Hand-over note: bench cut-off stand for small angle grinders

A tool wholesaler wants a bench stand that turns a customer's own 100 mm angle grinder into a small cut-off saw. The buyers are home workshops and small fitters who cut tube, bar and flat by hand and get crooked ends. It is a cheap product. Volume is 20,000 a year.

**The grinders**
- They weigh about 1.5 kg.
- Both sides of the gear head have a threaded side-handle hole, level with the spindle. Most are M8, a few M10. Supply fixings for M8, but don't rule out M10.
- The head is 60 to 70 mm wide across these holes. Its nose reaches up to 24 mm from the spindle's centre.
- The disc lies 48 to 56 mm from the holes' axis.

**What it must do**
- Cut 20 mm square bar and 40 x 5 mm flat at 90 degrees, and 10 mm bar at any angle up to 45 degrees.
- Still part a 10 mm bar with a disc worn to 90 mm.
- Let the user set the disc square, as gear heads differ.
- Grip the work with at least 700 N, by hand and without tools.
- Rise by itself and stay up with the grinder fitted, leaving 50 mm free under the disc. Lowering takes 15 N at most.
- Survive 150 N of hand force at the bottom of the stroke.
- Shield the user from sparks, with a shield that can be set to the disc.
- Last 20,000 cuts among sparks and grit, in a damp, unheated shed.

**Size**
- The base fits a 220 x 270 mm patch of bench and takes two M8 bench bolts. Handles may overhang.
- Height with the grinder off and the stand raised: 350 mm at most, to fit under a shelf.
- Mass without grinder: 4.5 kg at most, as it is put away between jobs.

**Design reasoning**

**What the cut demands**

1. **Depth.** A 40 mm flat needs a 40 mm chord of disc at table level. I end the stroke with the spindle 42.7 mm above the table. A new disc then sinks 50 − 42.7 = 7.3 mm and cuts a chord of 2√(50² − 42.7²) = 52 mm. Worn to 90 mm, it still cuts 28 mm.

2. **The nose limits height.** A 24 mm nose meets a 20 mm bar 1.3 mm before the lower stop. The disc is then 6 mm below the table, and the bar is already parted.

3. **Loads.** I take 15 N of grinder, 800 N in the vise, and 150 N of hand force about 250 mm from the pivot.

**A hinge, not a slide**

4. **Guide.** Room for 50 mm under the disc needs 57 mm of lift, and I allow 68. On columns with bushes 60 mm apart, the guides would stand at least 128 mm high. The head hangs 63 mm to the side, so 150 N would load each bush with 150 × 63 / 60 = 158 N, in grit. One greased 10 mm pin is cheaper and easier to keep clean.

5. **Radius and swing.** The spindle swings at 107 mm through 40 degrees. At 75 mm the same lift from the same lower angle would take 68 degrees, and the spring would stretch about 35 mm instead of 24.

6. **Stops.** A notch under the arm's hub meets a web between the bracket's towers at both ends. The faces meet about 15 mm below the pin's axis, so the lower stop bears about 150 × 250 / 15 = 2.5 kN, so the web is a 12 mm wide hollow beam tied into both towers.

**Holding unlike grinders**

7. **Grip.** A strap round the motor would need a new shape for each housing. The handle holes are common to all, so two fingers bolt to them. They slide 29 mm each in the arm's slots and take heads 56 to 80 mm wide. Their 10.5 mm eyes pass M10; nylon spacers reduce them to M8.

8. **Squaring.** The grinder could rock about these two bolts. Two M8 adjusting bolts bear on its housing, 134 mm above and 7 mm below their axis, and lock with nuts.

9. **Centring.** The bracket slides 7.5 mm each way on its screws. Discs 45 to 60 mm from the hole axis can thus be centred in the base slot, which is about 18 mm wide.

**Keeping the arm up**

10. **Spring.** An extension spring pulls on a fin behind the pin: 56 N raised at a lever of 41 mm, or 2.3 Nm. The grinder, taken at its spindle, asks 15 × 0.079 = 1.2 Nm; the rest carries arm, handle and hood.

11. **Coils.** Lowered, the spring pulls 157 N. With 2.3 mm wire and 14.75 coils, its hooks bear about 1,260 MPa, 65% of the wire's 1,940 MPa. With 11 coils the pull would be 191 N and the hooks at 79%, over my limit of 75%.

**Work, mitres and the base**

12. **Turn the work, not the saw.** Swinging the disc 45 degrees would fan its 52 mm chord over an opening 37 mm wide and leave short work unsupported. Instead the fence turns on one screw, is held by a second in an arc slot, and slides along the base. The jaw turns to match.

13. **Vise.** An M10 x 1.5 screw has a lead angle of 3 degrees, so it holds itself. A 1.6 Nm twist gives about 1.6 / (0.2 × 0.010) = 800 N. Two fence screws at 5 kN each resist 2 × 5,000 × 0.15 = 1,500 N by friction in a square cut. In a 45 degree mitre the jaw pushes about 45 mm off the front screw, and the rear one's friction holds only about 750 × 22 / 45 = 370 N.

14. **Base.** Grey iron, 190 x 250 mm, with a 4 mm deck. Aluminium would take 62% off its mass, but that mass low down steadies the stand, and a sand pattern costs far less than so large a die. One milled plane, 24 mm above the bench, levels the work ribs, fence track, bracket pads and nut-block seat.

15. **Feet.** The bench bolts squeeze the rubber feet 0.5 mm, then clamp two cast pads, so tightening doesn't bend the base.

**A hood that finds the disc**

16. The sheet hood turns on a cranked 5 mm rod, which itself turns and slides in the arm. The 16.5 mm crank lets the hood's centre be brought onto the spindle. The rod's screw seats on one of two flats, 54.6 degrees apart: one sets the hood's centre on the spindle, the other about 20 mm off it.

**Making 20,000 a year**

- Base: green-sand cast with draft and 2 mm of stock on the seats; milled, drilled, tapped and painted.
- Bracket, arm, fingers, fence, jaw, swivel and nut block: die-cast A380, with cored thick places and draft; drilled and tapped where needed, and powder coated with bores, threads and stop faces masked. The gripping faces of fence and jaw are milled square.
- Pivot pin and vise screw: formed from C10C wire, zinc plated.
- Guard rod: C45, threaded and milled with two flats, then bent with 14 mm radii.
- Hood: 2 mm S235, blanked and drawn, with a drilled sleeve welded on.
- Spring: coiled from zinc-coated patented wire, then stress relieved.
- Handle and pivot caps in PA6-GF30, knob in PP, stud caps and spacers in PA6: injection moulded. Handle and knob are moulded over their bolts.
- Bought: zinc-plated 8.8 screws, adjusting bolts, nuts, washers, spring pin and feet.

**Putting it together**

1. Stick the feet into the base.
2. Run the vise screw, with its knob, through the nut block. Pin the swivel on its tip, screw the jaw on, and screw the block down.
3. Screw the fence to its square nuts, then the bracket to its pads.
4. Push the pin through the arm, lay it on the towers and bolt the caps down.
5. Hook the spring on.
6. Fit fingers, spacers and grinder bolts, then the capped adjusting bolts and lock nuts.
7. Screw in the handle. Fit the guard rod with its screw on a flat, then the hood between its nuts.

**Check against the brief**

- 20 mm square and 40 x 5 flat at 90 degrees: met by geometry, with a 52 mm chord for the flat and the disc 6 mm below the table under the bar.
- 10 mm bar up to 45 degrees: met; about 19 mm square is the limit there.
- Worn disc: met at 90 degrees, with a 28 mm chord. At 45 degrees the bar lies further back: on a 240 mm base it would reach 22 mm behind the spindle, 22 − 14 = 8 mm past the half chord, and need a disc of about 96 mm. The base is therefore 250 mm long. Its fence slot and jaw track reach 10 mm further forward, and the bar lies within 22 − 10 = 12 mm. That still isn't shown to be enough: the spindle may stand at most √(45² − 12²) = 43.4 mm high, 0.7 mm above its drawn place, and 0.7 × 15 / 107 = 0.1 mm of casting error or coat on the stop faces uses that up. Those faces must be masked, and their tolerance worked out.
- Disc set square: met; the two adjusting bolts set its lean, and the fence turns to match it in plan.
- Grinder fit: met for widths (56 to 80 mm), disc positions (45 to 60 mm) and M8. M10 bolts pass the eyes but aren't supplied.
- Grip of 700 N: 800 N calculated for square cuts, to be tested; missed at 45 degrees, where the fence may turn above about 370 N. A full twist wedges the slanted bar with up to 800 / cos 45° = 1,130 N, so the fence needs a third screw, in a second arc slot at 48 mm, for 750 × (22 + 48) / 45 = 1,170 N. That is under 4% to spare on a guessed friction, so whether it holds must be tested on coated parts; the larger quadrant must clear the disc. Its outline has still to be worked out: with an arc for 60 degrees, as now, it would reach 48 × cos 30° + 7 = 49 mm beside the pivot in a square cut, right to the disc's plane.
- Stays up, 50 mm free: the height is met, with 60 mm under the disc. For staying up, the moments of arm, fingers, handle and hood have yet to be summed; they may take 2.3 − 1.2 = 1.1 Nm.
- Lowering force: estimated at 5 to 8 N; to be tested.
- 150 N at the bottom: to be tested, both on the stop and on a 20 mm bar, where the nose lands first and the fingers carry about 150 × 250 / 107 = 350 N.
- Spark shield: adjustable; its shielding is to be tested.
- 20,000 cuts: the spring is estimated at 68,000 strokes, or 29,000 if it comes 10% strong; to be tested.
- Shed and grit: most metal is coated or plated. Blackening alone would let the spring and the socket screws rust, so the spring is wound from zinc-coated wire and those screws are zinc-plated 8.8. The jaw's spring pin is only blackened, as plating can make such hard steel brittle, and the pivot pin is unsealed and needs grease; to be tested.
- Base patch and bench bolts: met, 190 x 250 mm with two 9 mm holes.
- Height: met, 307 mm.
- Mass: met on an estimate of 3.8 kg, though over my own budget of 3.4 kg.
- Price: not costed; parts and tooling must be, before release.

**Trade-offs and weak spots**

- One screw holds the guard. On a round rod a hard knock could turn it, hence the flats. They leave the rod only two firm settings, and a knock test must show that these hold.
- The upper stop has no buffer and may dent if the arm is let fly. It needs a rubber pad, sunk into the notch so that it costs no lift, which has still to be drawn.
- The fence's wing is estimated at 140 to 155 MPa in a 45 degree mitre at 800 N, against a yield of 160. It needs a load test first, and before that a thicker section, at about 105 MPa under a full twist's 1,130 N for a margin of 1.5. That section has still to be worked out, as the bracket's flange takes the room behind the wing when the fence is slid right back.

**Next**

The model that follows has neither the fence's third screw, its thicker wing nor the upper stop's pad yet, and they hold up release. So do the stop faces' tolerance, the sum of the arm's moments, the costing, the tests named above, a knock test of the guard rod and a damp test of the zinc-coated spring.

design.py (build123d, millimetres) builds the pieces and their assembly, and ends with product, the parts list, where each made piece names the folder of its shop programs. Its other words: bodies: what moves as one, the first standing still; joins: how the copies of a body hold; joints: a tree, each at 0 in the pose drawn; after: joints that move first; holds_by: the pair that keeps a setting, or hand, or load; stops: copies that meet at the end of a range; couples: gears, screws, belts and cables; springs: their two ends; order: each copy with the way it comes from, and how far; show: about six seconds of the product at work; comes_out: pulls right out; carries: the load of its use; yearly: how many are made in a year; spec: the ratings, loads, sizes and flows of such a product; turn: leaves its place by turning. Part 1 of 2:

FILE: design.py
"""Pivoting cut-off stand for a 100 mm angle grinder: iron base, mitre vise, sprung arm and spark guard."""
from math import acos, atan2, cos, degrees, radians, sin, tan

from build123d import *


DRAFT, CORE_DRAFT = 1, 2
PITCH = {4: 0.7, 5: 0.8, 6: 1, 8: 1.25, 10: 1.5}
TAP_DRILL = {4: 3.3, 5: 4.2, 6: 5, 8: 6.8, 10: 8.5}
FLATS, HEAD_H = {5: 8, 6: 10, 8: 13, 10: 16}, {5: 3.5, 6: 4, 8: 5.3, 10: 6.4}
WASHER_T, NUT_H, THIN_NUT_H = {5: 1, 6: 1.6, 8: 1.6}, {5: 4.7, 8: 6.8}, 4
LEFT, RIGHT, REAR, FRONT, UP, DOWN = (-1, 0, 0), (1, 0, 0), (0, -1, 0), (0, 1, 0), (0, 0, 1), (0, 0, -1)
ON_FLOOR = (Align.CENTER, Align.CENTER, Align.MIN)

# Base
BASE_W, BASE_L, BASE_R, BASE_WALL = 190, 250, 10, 4
SOLE, SKIRT, DECK, TABLE = 1.5, 5, 22, 24  # heights of the corners, the lower edge, the top and the milled seats
PARTING = DECK - 1.5
CEILING, NUT_SEAT, TAP_FLOOR, CHANNEL_W, CHANNEL_Y = DECK - BASE_WALL, 16, 14, 12.5, (-101, 120)
CORNER_L, SEAT_STOCK = 23, 2
VISE_X, BRACKET_X = -24.5, 41.5
DISC_SLOT_AT, DISC_SLOT_L, DISC_SLOT_W = (-74, 9), 144, 19
TRACK_Y, TRACK_W, GROOVE_W, GROOVE_DEPTH = (-79, 94), 20, 12, 3.3
TRACK_AT, TRACK_L = (VISE_X, sum(TRACK_Y) / 2), TRACK_Y[1] - TRACK_Y[0]
FENCE_SLOT_Y, SLOT_W = (TRACK_Y[0], 30), 6.6  # so far forward, a disc worn to 90 still parts a 10 bar at 45 degrees
RIB_R, RIB_Z, RIB_PITCH, RIB_END = 2.5, DECK - 0.3, 10, 89
RIBS = [(-87.5, -59), *((VISE_X - k * RIB_PITCH, -59) for k in (2, 3)), *((VISE_X + k * RIB_PITCH, -39) for k in range(2, 12))]
PAD_X, PAD_Y, PAD_L, PAD_W = 45.5, (-114.5, -80.5), 83, 19
RECESS_X, RECESS_L, RECESS_W, RECESS_FLOOR = 16, 38, 20, 11
RECESSES = [(i * RECESS_X, i * BASE_L / 2) for i in (-1, 1)]
BENCH_HOLES, BENCH_HOLE_D = [(i * RECESS_X, i * (BASE_L / 2 - 10)) for i in (-1, 1)], 9  # for M8 bench bolts
BENCH_PADS, BENCH_PAD_SIZE = [(i * RECESS_X, i * (BASE_L / 2 - 15)) for i in (-1, 1)], (26, 14)
BENCH_PAD_GAP = 0.5  # the bolts squeeze the feet so far, then clamp the pads on the bench
FEET = [(i * (BASE_W / 2 - 11), j * (BASE_L / 2 - 11)) for i in (-1, 1) for j in (-1, 1)]
FOOT_D, FOOT_H = 12, 3

# Pivot
PIVOT_Y, PIVOT_Z, SWING = -99, 63, 40
PIN_BORE, PIN_D, PIN_L, PIN_CHAMFER = 10, 9.95, 59, 0.8
PIN_GROOVE_D, PIN_GROOVE_W = 8.2, 3  # a rib in each cap keeps the pin endwise
FLANGE_W, FLANGE_Y, FLANGE_T, BRACKET_SHIFT = 62, (-26, 29), 5.5, 7.5
TOWER_X, TOWER_W, TOWER_L, TOWER_H = 22.75, 15, 34, PIVOT_Z - TABLE
TOWER_ROOF = 10
WEB_T, WEB_WALL, WEB_DROP = 12, 3.5, 12.5  # a hollow beam
CAP_W, CAP_L, CAP_H, CAP_BOLT_Y = 13, 31, 9, 9.5
CAP_BOLTS = [(i * TOWER_X, j * CAP_BOLT_Y) for i in (-1, 1) for j in (-1, 1)]
LUG_TIP_Y, LUG_BAR, LUG_SLOT = -37, 5.5, (8, 4.5)
SADDLE_Y, SADDLE_H = LUG_TIP_Y + LUG_BAR / 2, 2.5  # the spring's hook lies round a saddle between the lug's tip and slot

# Arm: from the pivot, X forward, Y up, and Z from its ribbed face to its smooth one
ARM_T, ARM_WALL, ARM_TILT = 20, 3, 35
HUB_R, HUB_OUT, BOSS_R = 18, 10.5, 12
HUB_POCKET_R, NOSE_R, HANDLE_SEAT_L = 11.5, 22, 25
# Middle of the gear head, X through its handle holes, Y along the motor. Lowered, it is 42.7 above the table at Y = 8:
# a 100 disc sinks 7 below the work over a chord of 52, and reaches a 19 bar at 45 degrees
GRINDER = Rot(0, 0, ARM_TILT) * Pos(106, 13)
SLOT_L, SLOT_FROM = 29, (35, 18)  # front and rear slot, outward from there: gear heads 56 to 80 wide
FINGER_AT = SLOT_FROM[0] + SLOT_L, SLOT_FROM[1]
RIM_W, RIM_H = 19, 2.5
SLOT_WAYS = [GRINDER * Rot(0, 0, turn) for turn in (0, 180)]
ARM_SLOTS = [way * Pos(start + SLOT_L / 2, 0) for way, start in zip(SLOT_WAYS, SLOT_FROM)]
BELLY, BELLY_R = 19.5, 60  # the lower edge lies so far under the slots: higher than the gear head's nose
BOSS_U = 14  # the adjusting bolts' line
TOP_BOSS, LOW_BOSS, NOSE, WAIST = ((GRINDER * Pos(u, v)).position for u, v in [
    (BOSS_U, 134), (BOSS_U, -7), (FINGER_AT[0] + 4, NOSE_R - BELLY), (-50, -BELLY - BELLY_R)])
BOSSES, BOSS_BORE, BOSS_THREAD = [(TOP_BOSS, 5.5), (LOW_BOSS, 18)], 18, 12  # place, and height over the ribbed face
ARM_RIBS, ARM_RIB_L = [GRINDER * Pos(BOSS_U, v) * Rot(0, 0, way) for v, way in [(-7, 90), (50, 180), (68, 0), (88, 180)]], 140
ROD_LUG, ROD_LUG_T, ROD_LUG_TOP = Pos(0, 68) * Rot(0, 0, 7), 12, 15
LUG_POCKET, LUG_POCKET_SIZE = ROD_LUG * Pos(1.5, 6.8), (9, 3.5)
FIN_EYE, FIN_T, FIN_HOLE = Vector(-44, 17.5), 4, 3.5
UPPER_EDGE = TOP_BOSS - NOSE
HANDLE_ANGLE = degrees(atan2(UPPER_EDGE.Y, UPPER_EDGE.X) - acos((NOSE_R - BOSS_R) / UPPER_EDGE.length))
HANDLE_SEAT = Pos(NOSE) * Rot(0, 0, HANDLE_ANGLE) * Pos(NOSE_R - 0.6, 35, ARM_T / 2) * Rot(0, 90, 0)
ROD_SCREW = ROD_LUG * Pos(0, 0, 5) * Rot(-90, 0, 0)

# Fingers, adjusting bolts, handle
FINGER_L, FINGER_W, FINGER_R, FINGER_T = 73, 31, 10.5, 5.5
TAB_GAP = RIM_W + 0.6
FINGER_FOOT, FINGER_EYE = 14, 10.5  # the eye passes an M10 grinder bolt, or an M8 in its spacer
STUD_L, STUD_CAP_FLATS, STUD_CAP_H = (55, 90), 15.2, 6.8
SPACER_L = FINGER_T - 0.7  # its wide end lies sunk in the eye, with room for the gate's vestige
STUD_SUNK, STUD_CAP_GRIP, STUD_CAP_RELIEF = 2.5, 0.08, 0.4
STUD_CAP_LIP, BARB_H, BARB_W = 1.2, 0.25, 3  # two barbs in the cap's mouth snap under the bolt's head
HANDLE_L, HANDLE_FLANGE_D, HANDLE_FLOOR, HANDLE_BORE = 98, 54, 4, 25

# Spring
# Patented wire EN 10270-1 DH, 1940 MPa; at the lower stop the spring pulls 157 N, and its hooks bear 65% of that strength
SPRING_D, SPRING_WIRE, SPRING_COILS = 19, 2.3, 14.75
SPRING_STRETCH = 13.5  # 56 N, or 2.3 Nm, holds up a grinder of 2 kg; 34 N of it is wound in as initial tension, here counted as stretch
HOOK_SEAT = SPRING_WIRE / 2 + 0.3  # a round hook bears on the two edges of its seat

# Guard: from the middle of its sleeve, X forward, Y up
ROD_D, ROD_X, ROD_CRANK_X, ROD_CRANK, ROD_ANGLE, ROD_BEND_R, ROD_THREAD = 5, (-82, 105), 9, 16.5, 43, 14, 46
ROD_FLAT, ROD_FLAT_X, ROD_FLATS = 0.4, 33, (7, 61.6)  # seats for the rod's screw: as drawn, and with the hood's centre on the spindle
GUARD_X, GUARD_W, GUARD_T, GUARD_BEND_R = -70, 19.5, 2, 4
GUARD_CENTRE, GUARD_R, GUARD_TAIL, GUARD_TAIL_ANGLE = Vector(85, 39.5), 60, 65, 18
SLEEVE_D, SLEEVE_BORE, SLEEVE_L = 13, 5.5, 28

# Vise
FENCE_Y, MITRE, FENCE_L, FENCE_FACE, FENCE_T = -9, 4, 80, 11, 4.5
WING_END, WING_H, WING_ROOT_R = 66, 13, 10  # the fence runs on, lower, to where the jaw pushes at 45 degrees
ARC_R, ARC_ANGLES, QUADRANT_R, TICK_STEP = 22, (-10, 60), 35.5, 5
JAW_L, JAW_H, JAW_WALL, JAW_FACE, JAW_T, FACE_STOCK = 52, 19, 4, 23, 4, 0.7  # at the lower stop a gear head's nose of R24 just clears the open jaws
POST_D, POST_TOP, GUIDE_D, GUIDE_H = 10, 13, GROOVE_W - 0.4, GROOVE_DEPTH - 0.5
SHOULDER = POST_TOP - JAW_T - 0.5  # the swivel stays free under the jaw's washer
SWIVEL_D, SWIVEL_H, SWIVEL_FLAT, SWIVEL_FLOOR = 38, 16, 16, 9
SCREW_D, SCREW_L, SCREW_H = 10, 100, 13.5
TIP_D, TIP_L, NECK_D, NECK = 8, 9, 5.5, (2, 5.5)
SOCKET = (0, SWIVEL_FLAT, SCREW_H - JAW_T), REAR, TIP_D + 0.9, SWIVEL_FLAT - SWIVEL_FLOOR  # its flat floor takes the thrust
BLOCK_Y, BLOCK_W, BLOCK_L, BLOCK_R, EAR_H, EAR_X, EAR_FLOOR = 116.5, 51, 15, 10.5, 12, 17, 5.5
BLOCK_HOLLOW = (17, 8, 5)
KNOB_D, KNOB_H, KNOB_LOBES, KNOB_WALL = 41, 15, 9, 3
KNOB_HUB_D, KNOB_HUB_H = 23, 9.5
VISE_GAP = PITCH[SCREW_D]  # one turn open
SWIVEL_Y = FENCE_Y + (FENCE_FACE + JAW_FACE) / cos(radians(MITRE)) + VISE_GAP
VISE_TRAVEL = BLOCK_Y - BLOCK_L / 2 - SWIVEL_Y - SWIVEL_FLAT
KEEPER_D, KEEPER_L = 2.5, 12  # a spring pin beside the screw's neck draws the jaw back
KEEPER_AT = Vector((NECK_D + KEEPER_D) / 2 + 0.2, SWIVEL_FLOOR + sum(NECK) / 2)

# Drilled holes: mouth, way in, diameter (a thread's major), depth, depth of thread
BASE_TAPS = [*((BRACKET_X, y) for y in PAD_Y), *((VISE_X + i * EAR_X, BLOCK_Y) for i in (1, -1))]
BRACKET_HOLES = [((x, y, TOWER_H), DOWN, 5, TOWER_ROOF + 4, TOWER_ROOF + 2) for x, y in CAP_BOLTS]
HANDLE_HOLE = (HANDLE_SEAT.position, -HANDLE_SEAT.z_axis.direction, 8, 23, 21)
ARM_HOLES = [
    *((at - (0, 0, out), UP, 8, BOSS_THREAD + 5, BOSS_THREAD + 3) for at, out in BOSSES),
    (ROD_LUG.position, UP, ROD_D + 0.2, ROD_LUG_T + 1, 0),
    ((ROD_SCREW * Pos(0, 0, ROD_LUG_TOP)).position, -ROD_SCREW.z_axis.direction, 4, ROD_LUG_TOP + 1, ROD_LUG_TOP - 0.5),
]
FINGER_HOLES = [((0, 0, FINGER_FOOT / 2), RIGHT, 6, 18, 16)]
JAW_HOLES = [((0, 0, POST_TOP), DOWN, 5, POST_TOP + GUIDE_H + 4, POST_TOP + GUIDE_H + 2)]
SWIVEL_HOLES = [(KEEPER_AT, UP, KEEPER_D, KEEPER_L + 1, 0)]
BLOCK_HOLES = [((0, BLOCK_L / 2, SCREW_H), REAR, SCREW_D, BLOCK_L + 6, BLOCK_L + 3)]


def belt(*circles):
    """The face inside a belt laid anticlockwise round circles (x, y, r); a negative r is a hollow corner."""
    runs = []
    for (x0, y0, r0), (x1, y1, r1) in zip(circles, circles[1:] + circles[:1]):
        a, b = Vector(x0, y0), Vector(x1, y1)
        out = (b - a).normalized().rotate(Axis.Z, -degrees(acos((r0 - r1) / (b - a).length)))
        runs.append((a + out * r0, b + out * r1))
    with BuildSketch() as sketch:
        with BuildLine():
            for (a, b), (c, _) in zip(runs, runs[1:] + runs[:1]):
                Line(a, b)
                TangentArc(b, c, tangent=b - a)
        make_face()
    return sketch.sketch


def peg(at, way, d, length, draft=CORE_DRAFT):
    """A round boss or cored hole that narrows from its root."""
    return Solid.make_cone(d / 2, d / 2 - length * tan(radians(draft)), length, Plane(at, z_dir=way))


def drilled(casting, holes):
    """The casting with its holes drilled and tapped."""
    with BuildPart() as part:
        add(casting)
        for at, way, d, depth, thread in holes:
            r = (TAP_DRILL[d] if thread else d) / 2
            with Locations(Plane(at, z_dir=way)):
                Cylinder(r, depth, align=ON_FLOOR, mode=Mode.SUBTRACT)
                if thread:
                    Cylinder(d / 2, thread, align=ON_FLOOR, mode=Mode.SUBTRACT)
                with Locations((0, 0, depth)):
                    Cone(r, 0, 0.6 * r, align=ON_FLOOR, mode=Mode.SUBTRACT)
    return part.part


def at_height(builder, z):
    """The edges that lie level at that height."""
    return builder.edges().filter_by(Plane.XY).filter_by_position(Axis.Z, z - 0.01, z + 0.01)


def gusset(x, y, z, reach, height):
    """A drafted triangular rib that stands at x, y, z against a jaw's wall."""
    with BuildPart() as rib:
        with BuildSketch(Plane.XY.offset(z)), Locations((x, y + reach / 2)):
            Rectangle(6.5, abs(reach))
        with BuildSketch(Plane.XY.offset(z + height)), Locations((x, y + reach / 12)):
            Rectangle(5.5, abs(reach) / 6)
        loft(ruled=True)
    return rib.part


def bench_recesses(top):
    """The two pockets in the edge for the bench bolts' heads."""
    with BuildPart() as recesses:
        with BuildSketch(Plane.XY.offset(RECESS_FLOOR)), Locations(*RECESSES):
            SlotOverall(RECESS_L, RECESS_W, rotation=90)
        extrude(amount=top - RECESS_FLOOR, taper=-CORE_DRAFT)
    return recesses.part


def base_casting():
    channel_at, channel_l = (VISE_X, sum(CHANNEL_Y) / 2), CHANNEL_Y[1] - CHANNEL_Y[0]
    with BuildPart() as base:
        with BuildSketch(Plane((0, 0, DECK), x_dir=(1, 0, 0), z_dir=DOWN)):
            RectangleRounded(BASE_W, BASE_L, BASE_R)
        extrude(amount=DECK - SOLE, taper=DRAFT)
        with BuildSketch(), Locations(DISC_SLOT_AT):
            SlotOverall(DISC_SLOT_L, DISC_SLOT_W, rotation=90)
        extrude(amount=DECK + 1, taper=1.5, mode=Mode.SUBTRACT)
        fillet(at_height(base, DECK), DECK - PARTING)
        # Hollow underside; two long ribs keep the fence's square nuts from turning
        with BuildSketch(Plane.XY.offset(SOLE)) as hollow:
            Rectangle(BASE_W - 2 * BASE_WALL - 0.5, BASE_L - 2 * BASE_WALL - 0.5)
            with Locations(*FEET):
                Rectangle(FOOT_D + 9, FOOT_D + 9, mode=Mode.SUBTRACT)
            with Locations(Vector(DISC_SLOT_AT) - (BASE_R, 0)):
                Rectangle(DISC_SLOT_W + 2 * (BASE_WALL + BASE_R), DISC_SLOT_L + 2 * BASE_WALL, mode=Mode.SUBTRACT)
            with Locations(*RECESSES):
                Rectangle(RECESS_W + 9, RECESS_L + 9, mode=Mode.SUBTRACT)
            with Locations((VISE_X, 0)):
                Rectangle(TRACK_W, BASE_L, mode=Mode.SUBTRACT)
                Rectangle(BASE_W, BASE_WALL, align=(Align.MIN, Align.CENTER), mode=Mode.SUBTRACT)
            with Locations(channel_at):
                Rectangle(CHANNEL_W, channel_l)
            fillet(hollow.vertices(), 4)
        extrude(amount=CEILING - SOLE, taper=CORE_DRAFT, mode=Mode.SUBTRACT)
        fillet(at_height(base, CEILING), 2)
        # Thicker metal over the square nuts and round the threads
        with BuildSketch(Plane.XY.offset(NUT_SEAT)), Locations(channel_at):
            Rectangle(CHANNEL_W, channel_l + 1)
        extrude(amount=CEILING - NUT_SEAT + 1)
        with BuildSketch(Plane.XY.offset(TAP_FLOOR)):
            with Locations(*BASE_TAPS):
                RectangleRounded(20, 15, 3)
        extrude(amount=CEILING - TAP_FLOOR + 1, taper=-CORE_DRAFT)
        add([peg((x, y, SOLE), UP, FOOT_D + 1, FOOT_H - SOLE) for x, y in FEET], mode=Mode.SUBTRACT)
        # The edges are relieved between the corners
        for plane, span in ((Plane.XZ, BASE_W), (Plane.YZ, BASE_L)):
            with BuildSketch(plane):
                Trapezoid(span - 2 * CORNER_L, SKIRT, 55, align=(Align.CENTER, Align.MIN))
            extrude(amount=BASE_L, both=True, mode=Mode.SUBTRACT)
        with BuildSketch(Plane.XY.offset(BENCH_PAD_GAP)), Locations(*BENCH_PADS):
            RectangleRounded(*BENCH_PAD_SIZE, 3)
        extrude(amount=SKIRT + 1 - BENCH_PAD_GAP, taper=-CORE_DRAFT)
        # Seats for the bracket, the vise and the nut block
        with BuildSketch(Plane.XY.offset(PARTING)):
            with Locations(*((PAD_X, y) for y in PAD_Y)):
                RectangleRounded(PAD_L, PAD_W, 2)
            with Locations(TRACK_AT):
                SlotCenterToCenter(TRACK_L, TRACK_W, rotation=90)
            with Locations((VISE_X, BLOCK_Y - 1.5)):
                RectangleRounded(BLOCK_W + 5, BLOCK_L + 3, 2)
        extrude(amount=TABLE + SEAT_STOCK - PARTING, taper=CORE_DRAFT)
        with BuildSketch(Plane.XY.offset(DECK)), Locations(TRACK_AT):
            SlotCenterToCenter(TRACK_L, GROOVE_W - 2 * SEAT_STOCK, rotation=90)
        extrude(amount=6, taper=-8, mode=Mode.SUBTRACT)
        # Round ribs that carry the work
        for x, start in RIBS:
            with BuildSketch(Plane.XY.offset(RIB_Z)), Locations((x, (start + RIB_END) / 2)):
                SlotOverall(RIB_END - start, 2 * RIB_R, rotation=90)
                Rectangle(RIB_PITCH, BASE_L, align=(Align.MIN, Align.CENTER), mode=Mode.INTERSECT)
            revolve(axis=Axis((x, 0, RIB_Z), REAR), revolution_arc=180)
        add(bench_recesses(TABLE), mode=Mode.SUBTRACT)
    return base.part


def make_base():
    with BuildPart() as base:
        add(base_casting())
        split(bisect_by=Plane.XY.offset(TABLE), keep=Keep.BOTTOM)
        with BuildSketch(Plane.XY.offset(TABLE)), Locations(TRACK_AT):  # the groove guides the jaw
            SlotCenterToCenter(TRACK_L, GROOVE_W, rotation=90)
        extrude(amount=-GROOVE_DEPTH, mode=Mode.SUBTRACT)
        with BuildSketch():
            with Locations((VISE_X, sum(FENCE_SLOT_Y) / 2)):
                SlotCenterToCenter(FENCE_SLOT_Y[1] - FENCE_SLOT_Y[0], SLOT_W, rotation=90)
            with Locations(*BENCH_HOLES):
                Circle(BENCH_HOLE_D / 2)
            with Locations(*BASE_TAPS):
                Circle(6 / 2)  # M6
        extrude(amount=TABLE, mode=Mode.SUBTRACT)
    return base.part

def bracket_casting():
    side, rear, front = FLANGE_W / 2 - 2, FLANGE_Y[0], FLANGE_Y[1]
    with BuildPart() as bracket:
        Box(2 * FLANGE_W, 2 * FLANGE_W, FLANGE_T, align=ON_FLOOR)
        with BuildSketch(Plane.XY.offset(FLANGE_T)), GridLocations(2 * TOWER_X, 0, 2, 1):
            RectangleRounded(TOWER_W, TOWER_L, 2)
        extrude(amount=TOWER_H - FLANGE_T, taper=DRAFT)
        fillet(at_height(bracket, FLANGE_T).filter_by(lambda edge: edge.length < TOWER_L), 1.5)
        fillet(at_height(bracket, TOWER_H), 0.5)
        with BuildSketch():  # the flange, with the spring's lug behind
            add(belt((side, rear + 2, 2), (side, front - 2, 2), (-side, front - 2, 2), (-side, rear + 2, 2),
                     (-14, rear - 5, -5), (0, LUG_TIP_Y + 5, 5), (14, rear - 5, -5)))
        extrude(amount=TOWER_H + 1, taper=DRAFT, mode=Mode.INTERSECT)
        # The cross web ties the towers and stops the arm both ways
        with BuildSketch(Plane.XY.offset(FLANGE_T)):
            Rectangle(2 * TOWER_X, WEB_T)
        extrude(amount=TOWER_H - WEB_DROP - FLANGE_T, taper=CORE_DRAFT)
        with BuildSketch(), GridLocations(2 * TOWER_X, 0, 2, 1):  # cored from below
            RectangleRounded(TOWER_W - 6, TOWER_L - 6, 2)
        extrude(amount=TOWER_H - TOWER_ROOF, taper=CORE_DRAFT, mode=Mode.SUBTRACT)
        with BuildSketch():
            RectangleRounded(2 * TOWER_X - TOWER_W, WEB_T - 2 * WEB_WALL + 1, 2)
        extrude(amount=TOWER_H - WEB_DROP - WEB_WALL, taper=CORE_DRAFT, mode=Mode.SUBTRACT)
        fillet(at_height(bracket, TOWER_H - TOWER_ROOF) + at_height(bracket, TOWER_H - WEB_DROP - WEB_WALL), 0.8)
        with BuildSketch(), Locations(*((0, y - PIVOT_Y) for y in PAD_Y)):
            SlotCenterToCenter(2 * BRACKET_SHIFT, SLOT_W)
        extrude(amount=FLANGE_T, taper=-3, mode=Mode.SUBTRACT)
        with Locations((0, 0, TOWER_H)):
            Cylinder(PIN_BORE / 2, FLANGE_W, rotation=(0, 90, 0), mode=Mode.SUBTRACT)
        add([peg((x, y, TOWER_H), DOWN, 3.7, TOWER_ROOF - 2) for x, y in CAP_BOLTS], mode=Mode.SUBTRACT)
        with BuildSketch(), Locations((0, LUG_TIP_Y + LUG_BAR + LUG_SLOT[0] / 2)):
            SlotOverall(*LUG_SLOT, rotation=90)
        extrude(amount=FLANGE_T, taper=-3, mode=Mode.SUBTRACT)
        with BuildSketch(Plane((0, SADDLE_Y, 0), x_dir=RIGHT, z_dir=DOWN)):
            SlotOverall(LUG_BAR + 1, LUG_BAR - 1)
        extrude(amount=SADDLE_H, taper=20)
    return bracket.part


def make_bracket():
    return drilled(bracket_casting(), BRACKET_HOLES)


def make_pivot_cap():
    """It is bolted flat on its tower and shuts the pin in."""
    with BuildPart() as cap:
        with BuildSketch():
            RectangleRounded(CAP_W, CAP_L, 1.2)
        extrude(amount=CAP_H, taper=DRAFT)
        fillet(at_height(cap, CAP_H), 0.5)
        with BuildSketch():  # the seat and its rib
            Rectangle(CAP_W, PIN_BORE / 2, align=(Align.CENTER, Align.MIN))
            with Locations((0, PIN_GROOVE_D / 2 + 0.2)):
                Rectangle(PIN_GROOVE_W - 0.6, 2, align=(Align.CENTER, Align.MIN), mode=Mode.SUBTRACT)
        revolve(axis=Axis.X, mode=Mode.SUBTRACT)
        add([peg((0, j * CAP_BOLT_Y, 0), UP, 5.8, CAP_H, DRAFT) for j in (-1, 1)], mode=Mode.SUBTRACT)
    return cap.part

def make_pivot_pin():
    with BuildPart() as pin:
        Cylinder(PIN_D / 2, PIN_L)
        chamfer(pin.edges().filter_by(GeomType.CIRCLE), PIN_CHAMFER)
        with Locations(*((0, 0, i * TOWER_X - PIN_GROOVE_W / 2) for i in (-1, 1))):
            add(ring(PIN_GROOVE_D, PIN_BORE + 1, PIN_GROOVE_W), mode=Mode.SUBTRACT)
    return pin.part


def arm_outline():
    return belt((0, 0, HUB_R), (WAIST.X, WAIST.Y, -BELLY_R), (NOSE.X, NOSE.Y, NOSE_R), (TOP_BOSS.X, TOP_BOSS.Y, BOSS_R), (-35, 71, -40))


def arm_casting():
    """A ribbed triangle from the hub to the nose and the top boss."""
    floor, stop = ARM_T - ARM_WALL, WEB_T / 2 - (TOWER_H - FLANGE_T - HUB_R) * tan(radians(CORE_DRAFT))
    with BuildSketch() as notch:  # under the hub; its ends meet the bracket's web
        ends = [Vector(stop, -r).rotate(Axis.Z, SWING) for r in (2 * HUB_R, 5)]
        Polygon((-stop, -5), (-stop, -2 * HUB_R), *ends, align=None)
        Circle(WEB_DROP - 0.5, mode=Mode.SUBTRACT)
    with BuildPart() as arm:
        with BuildSketch():
            add(arm_outline())
        extrude(amount=ARM_T, taper=DRAFT)
        fillet(at_height(arm, ARM_T), 1.2)
        add([peg((0, 0, 0), DOWN, 2 * HUB_R, HUB_OUT, DRAFT), *(peg(at, DOWN, 2 * BOSS_R, out, DRAFT) for at, out in BOSSES)])
        for way in (UP, DOWN):
            half = extrude(notch.sketch, amount=ARM_T, dir=way, mode=Mode.PRIVATE).solid()
            add(half.draft(half.faces().filter_by(Plane.XY, reverse=True), Plane((0, 0, 0), z_dir=way), -DRAFT), mode=Mode.SUBTRACT)
        # Lug for the guard rod, and fin for the spring
        with BuildSketch(), Locations(ROD_LUG):
            add(belt((-4, ROD_LUG_TOP - 1.5, 1.5), (-4, -3, 1.5), (1, -12, 1.5), (5.5, -12, 1.5), (5.5, ROD_LUG_TOP - 1.5, 1.5)))
        extrude(amount=ROD_LUG_T, taper=DRAFT)
        with BuildSketch():
            add(belt((FIN_EYE.X, FIN_EYE.Y, 5), (-23, 14, -4), (-14, 5, 1), (3, 56, 2)))
        extrude(amount=FIN_T, taper=CORE_DRAFT)
        # Pockets between the ribs
        with BuildSketch() as pockets:
            add(arm_outline())
            offset(amount=-ARM_WALL)
            Circle(HUB_R, mode=Mode.SUBTRACT)
            with Locations(TOP_BOSS):
                Circle(BOSS_R + 0.5, mode=Mode.SUBTRACT)
            with Locations(Pos(LOW_BOSS) * Rot(0, 0, ARM_TILT) * Pos(0, -BOSS_R)):
                RectangleRounded(2 * BOSS_R + 1, 4 * BOSS_R + 1, 9, mode=Mode.SUBTRACT)
            with Locations(*ARM_RIBS):
                Rectangle(ARM_RIB_L, ARM_WALL - 0.5, align=(Align.MIN, Align.CENTER), mode=Mode.SUBTRACT)
            fillet(pockets.vertices(), 2)
        for pocket in extrude(amount=floor, dir=UP, mode=Mode.PRIVATE).solids():
            add(pocket.draft(pocket.faces().filter_by(Plane.XY, reverse=True), Plane.XY, CORE_DRAFT), mode=Mode.SUBTRACT)
        fillet(at_height(arm, floor), 1)
        with BuildSketch(), Locations(LUG_POCKET):
            SlotOverall(*LUG_POCKET_SIZE)
        extrude(amount=ROD_LUG_T - ARM_WALL, taper=CORE_DRAFT, mode=Mode.SUBTRACT)
        with BuildSketch(Plane.XY.offset(-HUB_OUT)):
            for start in (15, 135):
                SlotArc(Edge.make_circle(HUB_POCKET_R, start_angle=start, end_angle=start + 75), 6.5)
        extrude(amount=floor + HUB_OUT, taper=CORE_DRAFT, mode=Mode.SUBTRACT)
        # Boss for the handle's thread
        with BuildSketch(Plane(HANDLE_SEAT).offset(-1)):
            add(belt((0, 0, 7.5), (-8, 7, 1), (-8, -7, 1)))
        boss = extrude(amount=-17, mode=Mode.PRIVATE)
        add(boss.split(Plane(HANDLE_SEAT * Pos(0, 0, -16) * Rot(0, -CORE_DRAFT, 0))))
        # Finger slots: a rim inside, a recess for the screw's head outside
        for z, width, depth, mode in ((floor + 1, RIM_W, RIM_H + 1, Mode.ADD), (ARM_T, 13.5, RIM_H, Mode.SUBTRACT), (ARM_T, SLOT_W + 0.4, 6, Mode.SUBTRACT)):
            with BuildSketch(Plane.XY.offset(z), mode=Mode.PRIVATE) as slot, Locations(*ARM_SLOTS):
                SlotCenterToCenter(SLOT_L, width)
            extrude([-face for face in slot.sketch.faces()], amount=depth, taper=CORE_DRAFT, mode=mode)
        # Cored holes
        for at, out in BOSSES:
            add([peg(at + (0, 0, ARM_T), DOWN, BOSS_BORE, ARM_T + out - BOSS_THREAD), peg(at + (0, 0, BOSS_THREAD - out), DOWN, 6.3, BOSS_THREAD)], mode=Mode.SUBTRACT)
        middle = (ARM_T + HUB_OUT) / 2
        add([peg((0, 0, ARM_T), DOWN, PIN_BORE - 0.6, middle), peg((0, 0, -HUB_OUT), UP, PIN_BORE - 0.6, middle),
             peg(ROD_LUG.position + (0, 0, ROD_LUG_T), DOWN, ROD_D - 0.3, ROD_LUG_T), peg(FIN_EYE + (0, 0, FIN_T), DOWN, FIN_HOLE, FIN_T)], mode=Mode.SUBTRACT)
    return arm.part


def make_arm():
    with BuildPart() as arm:
        add(drilled(arm_casting(), [*ARM_HOLES, HANDLE_HOLE]))
        Hole(PIN_BORE / 2)
        with Locations(HANDLE_SEAT):
            Box(ARM_T + 2, HANDLE_SEAT_L, 2, align=ON_FLOOR, mode=Mode.SUBTRACT)  # milled seat
    return arm.part


def finger_casting():
    """X runs from the sole to the eye; the face toward the grinder lies on Z = 0."""
    half, root = FINGER_W / 2 - 1, ARM_T - ARM_WALL - RIM_H
    with BuildPart() as finger:
        with BuildSketch():
            add(belt((-1, -half, 1), (FINGER_L, 0, FINGER_R), (-1, half, 1)))
        extrude(amount=FINGER_FOOT, taper=1.5)
        # Two tabs straddle the slot's rim
        Box(4, TAB_GAP, 3 * FINGER_FOOT, align=(Align.MAX, Align.CENTER, Align.CENTER), mode=Mode.SUBTRACT)
        with BuildSketch(Plane.XZ):  # the blade sweeps up into the sole
            add(belt((6, FINGER_T + 3.5, 2), (34, FINGER_T + 5, 5), (100, FINGER_T + 5, 5), (100, 20, 1), (4.5, 20, 1)))
        extrude(amount=FINGER_W, both=True, mode=Mode.SUBTRACT)
        with BuildSketch(Plane.YZ.offset(1)):  # boss for the screw
            add(belt((0, FINGER_FOOT / 2, 6), (-5.5, 2, 1), (5.5, 2, 1)))
        boss = extrude(amount=root, mode=Mode.PRIVATE)
        add(boss.split(Plane((root - 1, 0, 0), z_dir=(-10, 0, -1))))
        add(peg((FINGER_L, 0, 0), UP, FINGER_EYE, FINGER_T, -CORE_DRAFT), mode=Mode.SUBTRACT)
    return finger.part


def make_finger():
    return drilled(finger_casting(), FINGER_HOLES)


def make_spacer():
    with BuildPart() as spacer:
        add(peg((0, 0, 0), UP, FINGER_EYE - 0.3, SPACER_L, DRAFT))
        Hole(8.2 / 2)
    return spacer.part


def make_stud_cap():
    """It is tapped onto an adjusting bolt's hexagon (ISO 4017 M8), and takes a spanner itself."""
    socket = (FLATS[8] - STUD_CAP_GRIP) / 2
    with BuildPart() as cap:
        with BuildSketch(Plane.XY.offset(-STUD_CAP_LIP)) as outline:
            RegularPolygon(STUD_CAP_FLATS / 2, 6, major_radius=False)
            fillet(outline.vertices(), 1.5)
        extrude(amount=STUD_CAP_LIP + STUD_CAP_H)
        draft(cap.faces().filter_by(Plane.XY, reverse=True), Plane.XY, DRAFT)
        fillet(at_height(cap, STUD_CAP_H), 1)
        with BuildSketch(Plane.XY.offset(-STUD_CAP_LIP)):
            RegularPolygon(socket, 6, major_radius=False)
        extrude(amount=STUD_CAP_LIP + HEAD_H[8], mode=Mode.SUBTRACT)
        with BuildSketch(Plane.XY.offset(HEAD_H[8])):  # room for the head's raised marks
            RegularPolygon(socket, 6, major_radius=False)
        extrude(amount=STUD_CAP_RELIEF, taper=35, mode=Mode.SUBTRACT)
        with BuildSketch(Plane.YZ, Plane.YZ.rotated((0, 0, 180))):
            Polygon((socket, 0), (socket - BARB_H, -BARB_H), (socket, -STUD_CAP_LIP), (socket + BARB_H, -BARB_H), align=None)
        extrude(amount=BARB_W / 2, both=True)
    return cap.part


def handle_body():
    with BuildPart() as handle:
        with BuildSketch(Plane.XZ) as profile:
            with BuildLine():
                Polyline((14.6, HANDLE_L - 5), (15.5, HANDLE_L - 3), (14, HANDLE_L), (0, HANDLE_L + 1), (0, 0), (4.5, 0), (10.5, 0.1), (11, 4.5),
                         (HANDLE_FLANGE_D / 2, 5.5), (HANDLE_FLANGE_D / 2, 7.8), (14, 8.5), (14, 14))
                ThreePointArc((14, 14), (15.5, 60), (14.6, HANDLE_L - 5))
            make_face()
            fillet(profile.vertices().filter_by_position(Axis.X, 10, HANDLE_FLANGE_D), 1)
        revolve(axis=Axis.Z)
    return handle.part


def handle_core():
    """The grip is hollow down to a hub that encloses the bolt's head"""
    floor = HANDLE_FLOOR + HEAD_H[8] - 1
    with BuildPart() as core:
        add(peg((0, 0, HANDLE_L + 1), DOWN, HANDLE_BORE, HANDLE_L + 1 - floor, DRAFT))
        add(peg((0, 0, floor), UP, 18, 3, 5), mode=Mode.SUBTRACT)
    return core.part


def handle_bolt():
    return Pos(0, 0, HANDLE_FLOOR) * hex_bolt(8, 25)


def make_handle():
    with BuildPart() as handle:
        add(handle_body())
        add([handle_core(), handle_bolt()], mode=Mode.SUBTRACT)
    return handle.part


def make_guard_rod():
    run = ROD_CRANK / tan(radians(ROD_ANGLE))
    with BuildPart() as rod:
        with BuildLine():
            FilletPolyline((ROD_X[0], 0, -ROD_CRANK), (ROD_CRANK_X, 0, -ROD_CRANK), (ROD_CRANK_X + run, 0, 0), (ROD_X[1], 0, 0), radius=ROD_BEND_R)
        with BuildSketch(Plane.YZ.offset(ROD_X[1])):
            Circle(ROD_D / 2)
        sweep()
        chamfer(rod.faces().filter_by(GeomType.PLANE).edges(), 0.5)
        with Locations(*(Rot(angle, 0, 0) * Pos(ROD_FLAT_X, 0, ROD_D / 2 - ROD_FLAT) for angle in ROD_FLATS)):
            Box(ROD_X[1], ROD_D, ROD_D, align=(Align.MIN, Align.CENTER, Align.MIN), mode=Mode.SUBTRACT)
    return rod.part


def guard_rim():
    """Where the hood's band starts beside the sleeve, and where its tail ends, each with Y pointing outward."""
    rise = 90 + degrees(atan2(GUARD_CENTRE.Y, GUARD_CENTRE.X) - acos((GUARD_R + SLEEVE_D / 2) / GUARD_CENTRE.length))
    return Rot(0, 0, rise) * Pos(-4, -SLEEVE_D / 2), Pos(GUARD_CENTRE) * Rot(0, 0, -GUARD_TAIL_ANGLE) * Pos(GUARD_TAIL, GUARD_R)


def guard_plan(out, spare=0):
    """The side plate, grown by `out` along the band and by `spare` along its free edge"""
    start, end = guard_rim()
    a, b = (start * Pos(-spare, out)).position, (end * Pos(spare, out)).position
    crown = [GUARD_CENTRE + place.y_axis.direction * (GUARD_R + out) for place in (start, end)]
    with BuildSketch() as plan:
        with BuildLine():
            Polyline(crown[0], a, (start * Pos(-spare, -24 - spare)).position, GUARD_CENTRE + (-10, 10 - spare),
                     GUARD_CENTRE + (40, 12 - spare), (end * Pos(spare, -14 - spare)).position, b, crown[1])
            RadiusArc(crown[1], crown[0], -GUARD_R - out)
        make_face()
        fillet([v for v in plan.vertices() if all((Vector(v) - p).length > 1 for p in (a, b, *crown))], 6)
    return plan.sketch


def guard_form(inset, height):
    """The solid shape of the hood's outside (inset 0) or inside (inset GUARD_T), run on past its trimmed edges."""
    with BuildPart() as form:
        with BuildSketch(Plane.XY.offset(inset)):
            add(guard_plan(-inset, 12 - inset))
        extrude(amount=height - inset)
        fillet(at_height(form, inset), GUARD_BEND_R + GUARD_T - inset)
    return form.part


def make_guard():
    with BuildPart() as guard:
        extrude(guard_plan(1), amount=GUARD_W)
        add(guard_form(0, 2 * GUARD_W), mode=Mode.INTERSECT)
        add(guard_form(GUARD_T, 2 * GUARD_W), mode=Mode.SUBTRACT)
    return guard.part


def make_guard_sleeve():
    return ring(SLEEVE_BORE, SLEEVE_D, SLEEVE_L)


def fence_casting():
    """Around its pivot screw, with the gripping face toward +Y."""
    end, back, face = FENCE_L / 2, FENCE_FACE - JAW_WALL, FENCE_FACE + FACE_STOCK
    with BuildPart() as fence:
        with BuildSketch():
            add(belt((WING_END - 1, face - 1, 1), (1 - end, face - 1, 1), (36 - end, 1, 36), (0, 0, QUADRANT_R),
                     (9, -28.5, 6), (25.5, -16.5, -WING_ROOT_R), (end, 4.5, 10), (WING_END - 2, 2, 2)))
        extrude(amount=JAW_H, taper=DRAFT)
        with BuildSketch(Plane.YZ):  # leaves the wall and the floor
            add(belt((back - 1, FENCE_T + 1, 1), (back - 0.5, 2 * JAW_H, 1), (-FENCE_L, FENCE_T + 1, 1)))
        extrude(amount=FENCE_L, both=True, mode=Mode.SUBTRACT)
        with BuildSketch(Plane.XZ):
            add(belt((end + 2, WING_H + 2, 2), (2 * WING_END, WING_H + 1, 1), (end, 2 * JAW_H, 1)))
        extrude(amount=FENCE_L, both=True, mode=Mode.SUBTRACT)
        add([gusset(i * (end - 8.5), back + 1, FENCE_T, -10, JAW_H - FENCE_T) for i in (-1, 1)])
        with BuildSketch():
            Circle(SLOT_W / 2)
            SlotArc(Edge.make_circle(ARC_R, start_angle=270 - ARC_ANGLES[1], end_angle=270 - ARC_ANGLES[0]), SLOT_W)
        extrude(amount=FENCE_T, taper=-3, mode=Mode.SUBTRACT)
        # Mitre scale, read against the base's track
        with BuildSketch(Plane.XY.offset(FENCE_T)):
            for angle in range(ARC_ANGLES[0], ARC_ANGLES[1] + 1, TICK_STEP):
                with PolarLocations(QUADRANT_R - 1, 1, 270 - angle):
                    Rectangle(2.5 if angle % 15 else 4.5, 0.6, align=(Align.MAX, Align.CENTER))
        extrude(amount=-0.3, mode=Mode.SUBTRACT)
    return fence.part


def make_fence():
    with BuildPart() as fence:
        add(fence_casting())
        split(bisect_by=Plane.XZ.offset(-FENCE_FACE))  # the face is milled square
    return fence.part


def jaw_casting():
    """Around its post, with the gripping face toward -Y; the swivel's rim bears on the back of the wall."""
    end, back, face = JAW_L / 2, JAW_WALL - JAW_FACE, -JAW_FACE - FACE_STOCK
    with BuildPart() as jaw:
        with BuildSketch():
            add(belt((1 - end, face + 1, 1), (end - 1, face + 1, 1), (end - 4, -7, 4), (0, 2, 13), (4 - end, -7, 4)))
        extrude(amount=JAW_H, taper=DRAFT)
        with BuildSketch(Plane.YZ):  # leaves the wall and the floor
            Polygon((back - 0.1, JAW_T), (JAW_L, JAW_T), (JAW_L, JAW_H), (back - 0.5, JAW_H), align=None)
        extrude(amount=JAW_L, both=True, mode=Mode.SUBTRACT)
        add([gusset(i * (end - 4.5), back - 1, JAW_T, 12, JAW_H - JAW_T) for i in (-1, 1)])
        add(peg((0, 0, JAW_T), UP, POST_D + 0.7, POST_TOP - JAW_T))
        add(peg((0, 0, 0), DOWN, GUIDE_D, GUIDE_H))  # runs in the base's groove and takes the side thrust of a mitre
        add(peg((0, 0, POST_TOP), DOWN, 3.8, POST_TOP), mode=Mode.SUBTRACT)
    return jaw.part


def make_jaw():
    with BuildPart() as jaw:
        add(drilled(jaw_casting(), JAW_HOLES))
        split(bisect_by=Plane.XZ.offset(JAW_FACE), keep=Keep.BOTTOM)  # the face is milled square
    return jaw.part


def swivel_casting():
    with BuildPart() as swivel:
        add(peg((0, 0, 0), UP, SWIVEL_D, SWIVEL_H, DRAFT))
        split(bisect_by=Plane((0, SWIVEL_FLAT, 0), z_dir=Vector(REAR).rotate(Axis.X, DRAFT)))
        fillet(at_height(swivel, SWIVEL_H), 1)
        with BuildSketch():  # cored from below
            SlotArc(Edge.make_circle(12.5, start_angle=142, end_angle=398), 6.5)
        extrude(amount=SWIVEL_H - 3, taper=CORE_DRAFT, mode=Mode.SUBTRACT)
        fillet(at_height(swivel, SWIVEL_H - 3), 1)
        add([peg((0, 0, 0), UP, POST_D + 1.5, SHOULDER), peg((0, 0, SWIVEL_H), DOWN, 14, SWIVEL_H - SHOULDER)], mode=Mode.SUBTRACT)
    return swivel.part


def make_swivel():
    return drilled(swivel_casting() - peg(*SOCKET), SWIVEL_HOLES)

def block_casting():
    with BuildPart() as block:
        with BuildSketch():
            RectangleRounded(BLOCK_W, BLOCK_L, 1.5)
        extrude(amount=SCREW_H + BLOCK_R + 1, taper=DRAFT)
        with BuildSketch(Plane.XZ):
            add(belt((BLOCK_W, 0, EAR_H), (BLOCK_R + 0.9, EAR_H + 0.8, -0.8), (0, SCREW_H, BLOCK_R),
                     (-BLOCK_R - 0.9, EAR_H + 0.8, -0.8), (-BLOCK_W, 0, EAR_H)))
        extrude(amount=BLOCK_L, both=True, mode=Mode.INTERSECT)
        with BuildSketch():  # cored from below
            RectangleRounded(*BLOCK_HOLLOW[:2], 2)
        extrude(amount=BLOCK_HOLLOW[2], taper=3, mode=Mode.SUBTRACT)
        fillet(at_height(block, BLOCK_HOLLOW[2]), 1)
        with GridLocations(2 * EAR_X, 0, 2, 1):
            add([peg((0, 0, EAR_FLOOR), UP, 10.8, EAR_H, -CORE_DRAFT), peg((0, 0, 0), UP, SLOT_W, EAR_FLOOR, -CORE_DRAFT)], mode=Mode.SUBTRACT)
    return block.part


def make_nut_block():
    return drilled(block_casting(), BLOCK_HOLES)


def make_vise_screw():
    """An M10 hexagon bolt with a grooved dog point"""
    with BuildPart() as screw:
        add(hex_bolt(SCREW_D, SCREW_L))
        with BuildSketch(Plane.XZ), Locations((0, -SCREW_L)):
            Polygon((TIP_D / 2 - 0.5, 0), (SCREW_D, 0), (SCREW_D / 2, TIP_L + 1), (TIP_D / 2, TIP_L), (TIP_D / 2, NECK[1]),
                    (NECK_D / 2, NECK[1]), (NECK_D / 2, NECK[0]), (TIP_D / 2, NECK[0]), (TIP_D / 2, 0.5), align=None)
        revolve(axis=Axis.Z, mode=Mode.SUBTRACT)
    return screw.part


def knob_body():
    """Around the underside of the screw's head; its closed face is toward the vise."""
    lobes = [(radius * cos(radians(angle)), radius * sin(radians(angle)), r) for k in range(KNOB_LOBES)
             for radius, angle, r in ((KNOB_D / 2 - 4, 360 * k / KNOB_LOBES, 4), (KNOB_D / 2 + 3, 360 * (k + 0.5) / KNOB_LOBES, -5))]
    mouth = Plane((0, 0, KNOB_H - KNOB_WALL), x_dir=(0, -1, 0), z_dir=DOWN)
    with BuildPart() as knob:
        with BuildSketch(mouth):
            add(belt(*lobes))
        extrude(amount=KNOB_H, taper=DRAFT)
        fillet(at_height(knob, -KNOB_WALL), 1.5)
        add(peg(mouth.origin, DOWN, KNOB_D - 8.5, KNOB_H - KNOB_WALL, DRAFT), mode=Mode.SUBTRACT)
        add(peg((0, 0, 0), UP, KNOB_HUB_D, KNOB_HUB_H, DRAFT))
        fillet(at_height(knob, KNOB_HUB_H) + at_height(knob, 0), 1.2)
    return knob.part


def make_knob():
    with BuildPart() as knob:
        add(knob_body())
        add(make_vise_screw(), mode=Mode.SUBTRACT)
    return knob.part


def make_spring():
    return ring(SPRING_D - 2 * SPRING_WIRE, SPRING_D, SPRING_L)


# Standard parts
def ring(bore, d, height):
    with BuildPart() as part:
        Cylinder(d / 2, height, align=ON_FLOOR)
        Hole(bore / 2)
    return part.part


def stud(d, length):
    with BuildPart() as part:
        Cylinder(d / 2, length, align=(Align.CENTER, Align.CENTER, Align.MAX))
        chamfer(at_height(part, -length), min(0.6, 0.12 * d))
    return part.part


def hexagon(d, height):
    with BuildPart() as part:
        Cylinder(0.58 * FLATS[d], height, align=ON_FLOOR)
        chamfer(part.edges().filter_by(GeomType.CIRCLE), 0.07 * FLATS[d])
        with BuildSketch():
            RegularPolygon(FLATS[d] / 2, 6, major_radius=False)
        extrude(amount=height, mode=Mode.INTERSECT)
    return part.part


def hex_bolt(d, length):
    with BuildPart() as part:
        add([hexagon(d, HEAD_H[d]), stud(d, length)])
    return part.part


def socket_screw(d, length):
    head, key = {4: (7, 3), 5: (8.5, 4), 6: (10, 5)}[d]
    with BuildPart() as part:
        Cylinder(head / 2, d, align=ON_FLOOR)
        chamfer(at_height(part, d), d / 12)
        add(stud(d, length))
        with BuildSketch(Plane.XY.offset(d)):
            RegularPolygon(key / 2, 6, major_radius=False)
        extrude(amount=-0.55 * d, mode=Mode.SUBTRACT)
    return part.part


def nut(d, collar=0, thin=False):
    height = THIN_NUT_H if thin else NUT_H[d]
    with BuildPart() as part:
        add(hexagon(d, height))
        if collar:
            add(peg((0, 0, height), UP, 0.94 * FLATS[d], collar, 20))
        Hole(d / 2)
    return part.part

def square_nut():
    with BuildPart() as part:
        Box(10, 10, 5, align=ON_FLOOR)
        Hole(6 / 2)
    return part.part


# Places
BRACKET = Pos(BRACKET_X, PIVOT_Y, TABLE)
PIVOT = Pos(BRACKET_X, PIVOT_Y, PIVOT_Z)
ARM = PIVOT * Plane.YZ.offset((HUB_OUT - ARM_T) / 2).location
HANDLE = ARM * HANDLE_SEAT * Pos(0, 0, THIN_NUT_H)
SLOTS = [ARM * way * Pos(at, 0, ARM_T - RIM_H) for way, at in zip(SLOT_WAYS, FINGER_AT)]
FINGERS = [slot * Pos(-FINGER_FOOT / 2, 0, -ARM_WALL) * Rot(0, 90, 0) for slot in SLOTS]
EYES = [FINGERS[0] * Pos(FINGER_L, 0, FINGER_T), FINGERS[1] * Pos(FINGER_L, 0, 0) * Rot(180, 0, 0)]
STUD_HEADS = [ARM * Pos(at) * Pos(0, 0, ARM_T - STUD_SUNK) for at, _ in BOSSES]
ROD = Pos(0, PIVOT_Y + ROD_LUG.position.X, PIVOT_Z + ROD_LUG.position.Y)
GUARD = ROD * Pos(GUARD_X, 0, -ROD_CRANK) * Plane.YZ.location
FENCE = Pos(VISE_X, FENCE_Y, TABLE)
FENCE_SCREWS = [Pos(VISE_X, FENCE_Y - k * ARC_R) for k in (0, 1)]
JAW = Pos(VISE_X, SWIVEL_Y, TABLE)
KNOB = JAW * Pos(0, SWIVEL_FLOOR + SCREW_L, SCREW_H) * Rot(-90, 0, 0)
HOOK_LOW = (BRACKET * Pos(0, SADDLE_Y, -SADDLE_H - HOOK_SEAT)).position
HOOK_HIGH = (ARM * Pos(FIN_EYE) * Pos(0, HOOK_SEAT - FIN_HOLE / 2, FIN_T / 2)).position
SPRING_L = (HOOK_HIGH - HOOK_LOW).length
SPRING = Plane(HOOK_LOW, x_dir=Vector(1, 0, 0).cross(HOOK_HIGH - HOOK_LOW), z_dir=HOOK_HIGH - HOOK_LOW).location

if __name__ == "__main__":
    pivot_cap, finger, spacer, stud_cap = make_pivot_cap(), make_finger(), make_spacer(), make_stud_cap()
    m6_screw, m6_washer = socket_screw(6, 16), ring(6.4, 12, WASHER_T[6])
    assembly = Compound(children=[
        Location() * make_base(),  # Base-1
        *[Pos(x, y, FOOT_H) * peg((0, 0, 0), DOWN, FOOT_D, FOOT_H, 17.5) for x, y in FEET],  # Foot
        BRACKET * make_bracket(),  # Bracket-1
        *[Pos(BRACKET_X, y, TABLE + FLANGE_T) * m6_washer for y in PAD_Y],  # Bracket washer
        *[Pos(BRACKET_X, y, TABLE + FLANGE_T + WASHER_T[6]) * hex_bolt(6, 16) for y in PAD_Y],  # Bracket screw
        PIVOT * Rot(0, 90, 0) * make_pivot_pin(),  # Pivot pin-1
        *[PIVOT * Pos(i * TOWER_X, 0) * pivot_cap for i in (-1, 1)],  # Pivot cap
        *[PIVOT * Pos(x, y, CAP_H) * ring(5.3, 10, WASHER_T[5]) for x, y in CAP_BOLTS],  # Cap washer
        *[PIVOT * Pos(x, y, CAP_H + WASHER_T[5]) * hex_bolt(5, 20) for x, y in CAP_BOLTS],  # Cap bolt
        ARM * make_arm(),  # Arm-1
        SPRING * make_spring(),  # Spring-1
        *[place * finger for place in FINGERS],  # Finger
        *[place * m6_washer for place in SLOTS],  # Finger washer
        *[place * Pos(0, 0, WASHER_T[6]) * m6_screw for place in SLOTS],  # Finger screw
        *[place * Pos(0, 0, SPACER_L - FINGER_T) * Rot(180, 0, 0) * spacer for place in EYES],  # Spacer
        *[place * ring(8.4, 16, WASHER_T[8]) for place in EYES],  # Grinder washer
        *[place * Pos(0, 0, WASHER_T[8]) * hex_bolt(8, 16) for place in EYES],  # Grinder bolt
        *[place * Pos(0, 0, -FINGER_T) * Rot(180, 0, 15) * nut(8) for place in EYES],  # Grinder nut
        STUD_HEADS[0] * hex_bolt(8, STUD_L[0]),  # Upper adjusting bolt-1
        STUD_HEADS[1] * hex_bolt(8, STUD_L[1]),  # Lower adjusting bolt-1
        *[place * stud_cap for place in STUD_HEADS],  # Stud cap
        *[ARM * Pos(at) * Pos(0, 0, -out) * Rot(180, 0, 30) * nut(8) for at, out in BOSSES],  # Lock nut
        HANDLE * make_handle(),  # Handle-1
        HANDLE * handle_bolt(),  # Handle bolt-1
        ARM * HANDLE_SEAT * nut(8, thin=True),  # Handle nut-1
        ROD * make_guard_rod(),  # Guard rod-1
        ARM * ROD_SCREW * Pos(0, 0, ROD_D / 2 - ROD_FLAT + 14) * socket_screw(4, 14),  # Rod screw-1
        GUARD * make_guard(),  # Guard-1
        GUARD * make_guard_sleeve(),  # Guard sleeve-1
        GUARD * Pos(0, 0, SLEEVE_L) * Rot(0, 0, 30) * nut(5),  # Inner guard nut-1
        GUARD * Rot(180, 0, 30) * nut(5, 1.5),  # Outer guard nut-1
        FENCE * Rot(0, 0, MITRE) * make_fence(),  # Fence-1
        *[place * Pos(0, 0, TABLE + FENCE_T) * m6_washer for place in FENCE_SCREWS],  # Fence washer
        *[place * Pos(0, 0, TABLE + FENCE_T + WASHER_T[6]) * socket_screw(6, 20) for place in FENCE_SCREWS],  # Fence screw
        *[place * Pos(0, 0, NUT_SEAT) * Rot(180, 0, 0) * square_nut() for place in FENCE_SCREWS],  # Square nut
        JAW * Rot(0, 0, MITRE) * make_jaw(),  # Jaw-1
        JAW * Pos(0, 0, JAW_T) * make_swivel(),  # Swivel-1
        JAW * Pos(0, 0, POST_TOP) * ring(5.3, 12, WASHER_T[5]),  # Jaw washer-1
        JAW * Pos(0, 0, POST_TOP + WASHER_T[5]) * socket_screw(5, 12),  # Jaw screw-1
        JAW * Pos(KEEPER_AT) * Pos(0, 0, JAW_T + 0.5) * ring(KEEPER_D - 1, KEEPER_D, KEEPER_L),  # Spring pin-1
        Pos(VISE_X, BLOCK_Y, TABLE) * make_nut_block(),  # Nut block-1
        *[Pos(VISE_X + i * EAR_X, BLOCK_Y, TABLE + EAR_FLOOR) * m6_screw for i in (-1, 1)],  # Block screw
        KNOB * make_vise_screw(),  # Vise screw-1
        KNOB * make_knob(),  # Knob-1
    ])

BLUE, ZINC, BLACK = "#2268c4 paint", "zinc steel", "blackened steel"
SIDES = ((1, "front"), (2, "rear"))
ADJUSTERS = ((1, "upper", "Upper adjusting bolt-1"), (2, "lower", "Lower adjusting bolt-1"))
NUT_OFF = [360 * (length + STUD_SUNK - out - ARM_T + 1) / PITCH[8] for length, (_, out) in zip(STUD_L, BOSSES)]
ADJUST = [turn - 360 * (NUT_H[8] + 1) / PITCH[8] for turn in NUT_OFF]  # back until the tip is level with its lock nut
BOLT_WAY, GRIP_WAY = SLOTS[0].x_axis.direction, HANDLE.z_axis.direction
FENCE_TRAVEL = [FENCE_SLOT_Y[0] + ARC_R - FENCE_Y, FENCE_SLOT_Y[1] - FENCE_Y]
FINGER_TRAVEL = [[start - at, start + SLOT_L - at] for start, at in zip(SLOT_FROM, FINGER_AT)]
OPEN, WIDE_OPEN = {"knob": 27 * 360}, {"knob": 37 * 360}


def every(piece, count=2):
    return [f"{piece}-{k + 1}" for k in range(count)]


def copies(k, *pieces):
    return [f"{piece}-{k}" for piece in pieces]


def put(what, way, travel=30):
    return {"put": what, "from": way, "travel": travel}


product = {
    "name": "Angle grinder cut-off stand",
    "yearly": 20000,
    "pieces": {
        "Base": {"folder": "base", "material": "cast iron", "finish": "#26272b paint"},
        "Bracket": {"folder": "bracket", "material": "aluminium A380", "finish": BLUE},
        "Arm": {"folder": "arm", "material": "aluminium A380", "finish": BLUE},
        "Finger": {"folder": "finger", "material": "aluminium A380", "finish": BLUE},
        "Fence": {"folder": "fence", "material": "aluminium A380", "finish": BLUE},
        "Jaw": {"folder": "jaw", "material": "aluminium A380", "finish": BLUE},
        "Swivel": {"folder": "swivel", "material": "aluminium A380", "finish": BLUE},
        "Nut block": {"folder": "nut_block", "material": "aluminium A380", "finish": BLUE, "threads": [
            {"male": False, "d": SCREW_D, "pitch": PITCH[SCREW_D], "from": [0, -BLOCK_L / 2, SCREW_H], "to": [0, BLOCK_L / 2, SCREW_H]}]},
        "Vise screw": {"folder": "vise_screw", "material": "cold-heading steel C10C", "finish": ZINC, "threads": [
            {"male": True, "d": SCREW_D, "pitch": PITCH[SCREW_D], "from": [0, 0, TIP_L - SCREW_L], "to": [0, 0, -KNOB_WALL]}]},
        "Knob": {"folder": "knob", "material": "PP", "finish": "black plastic"},
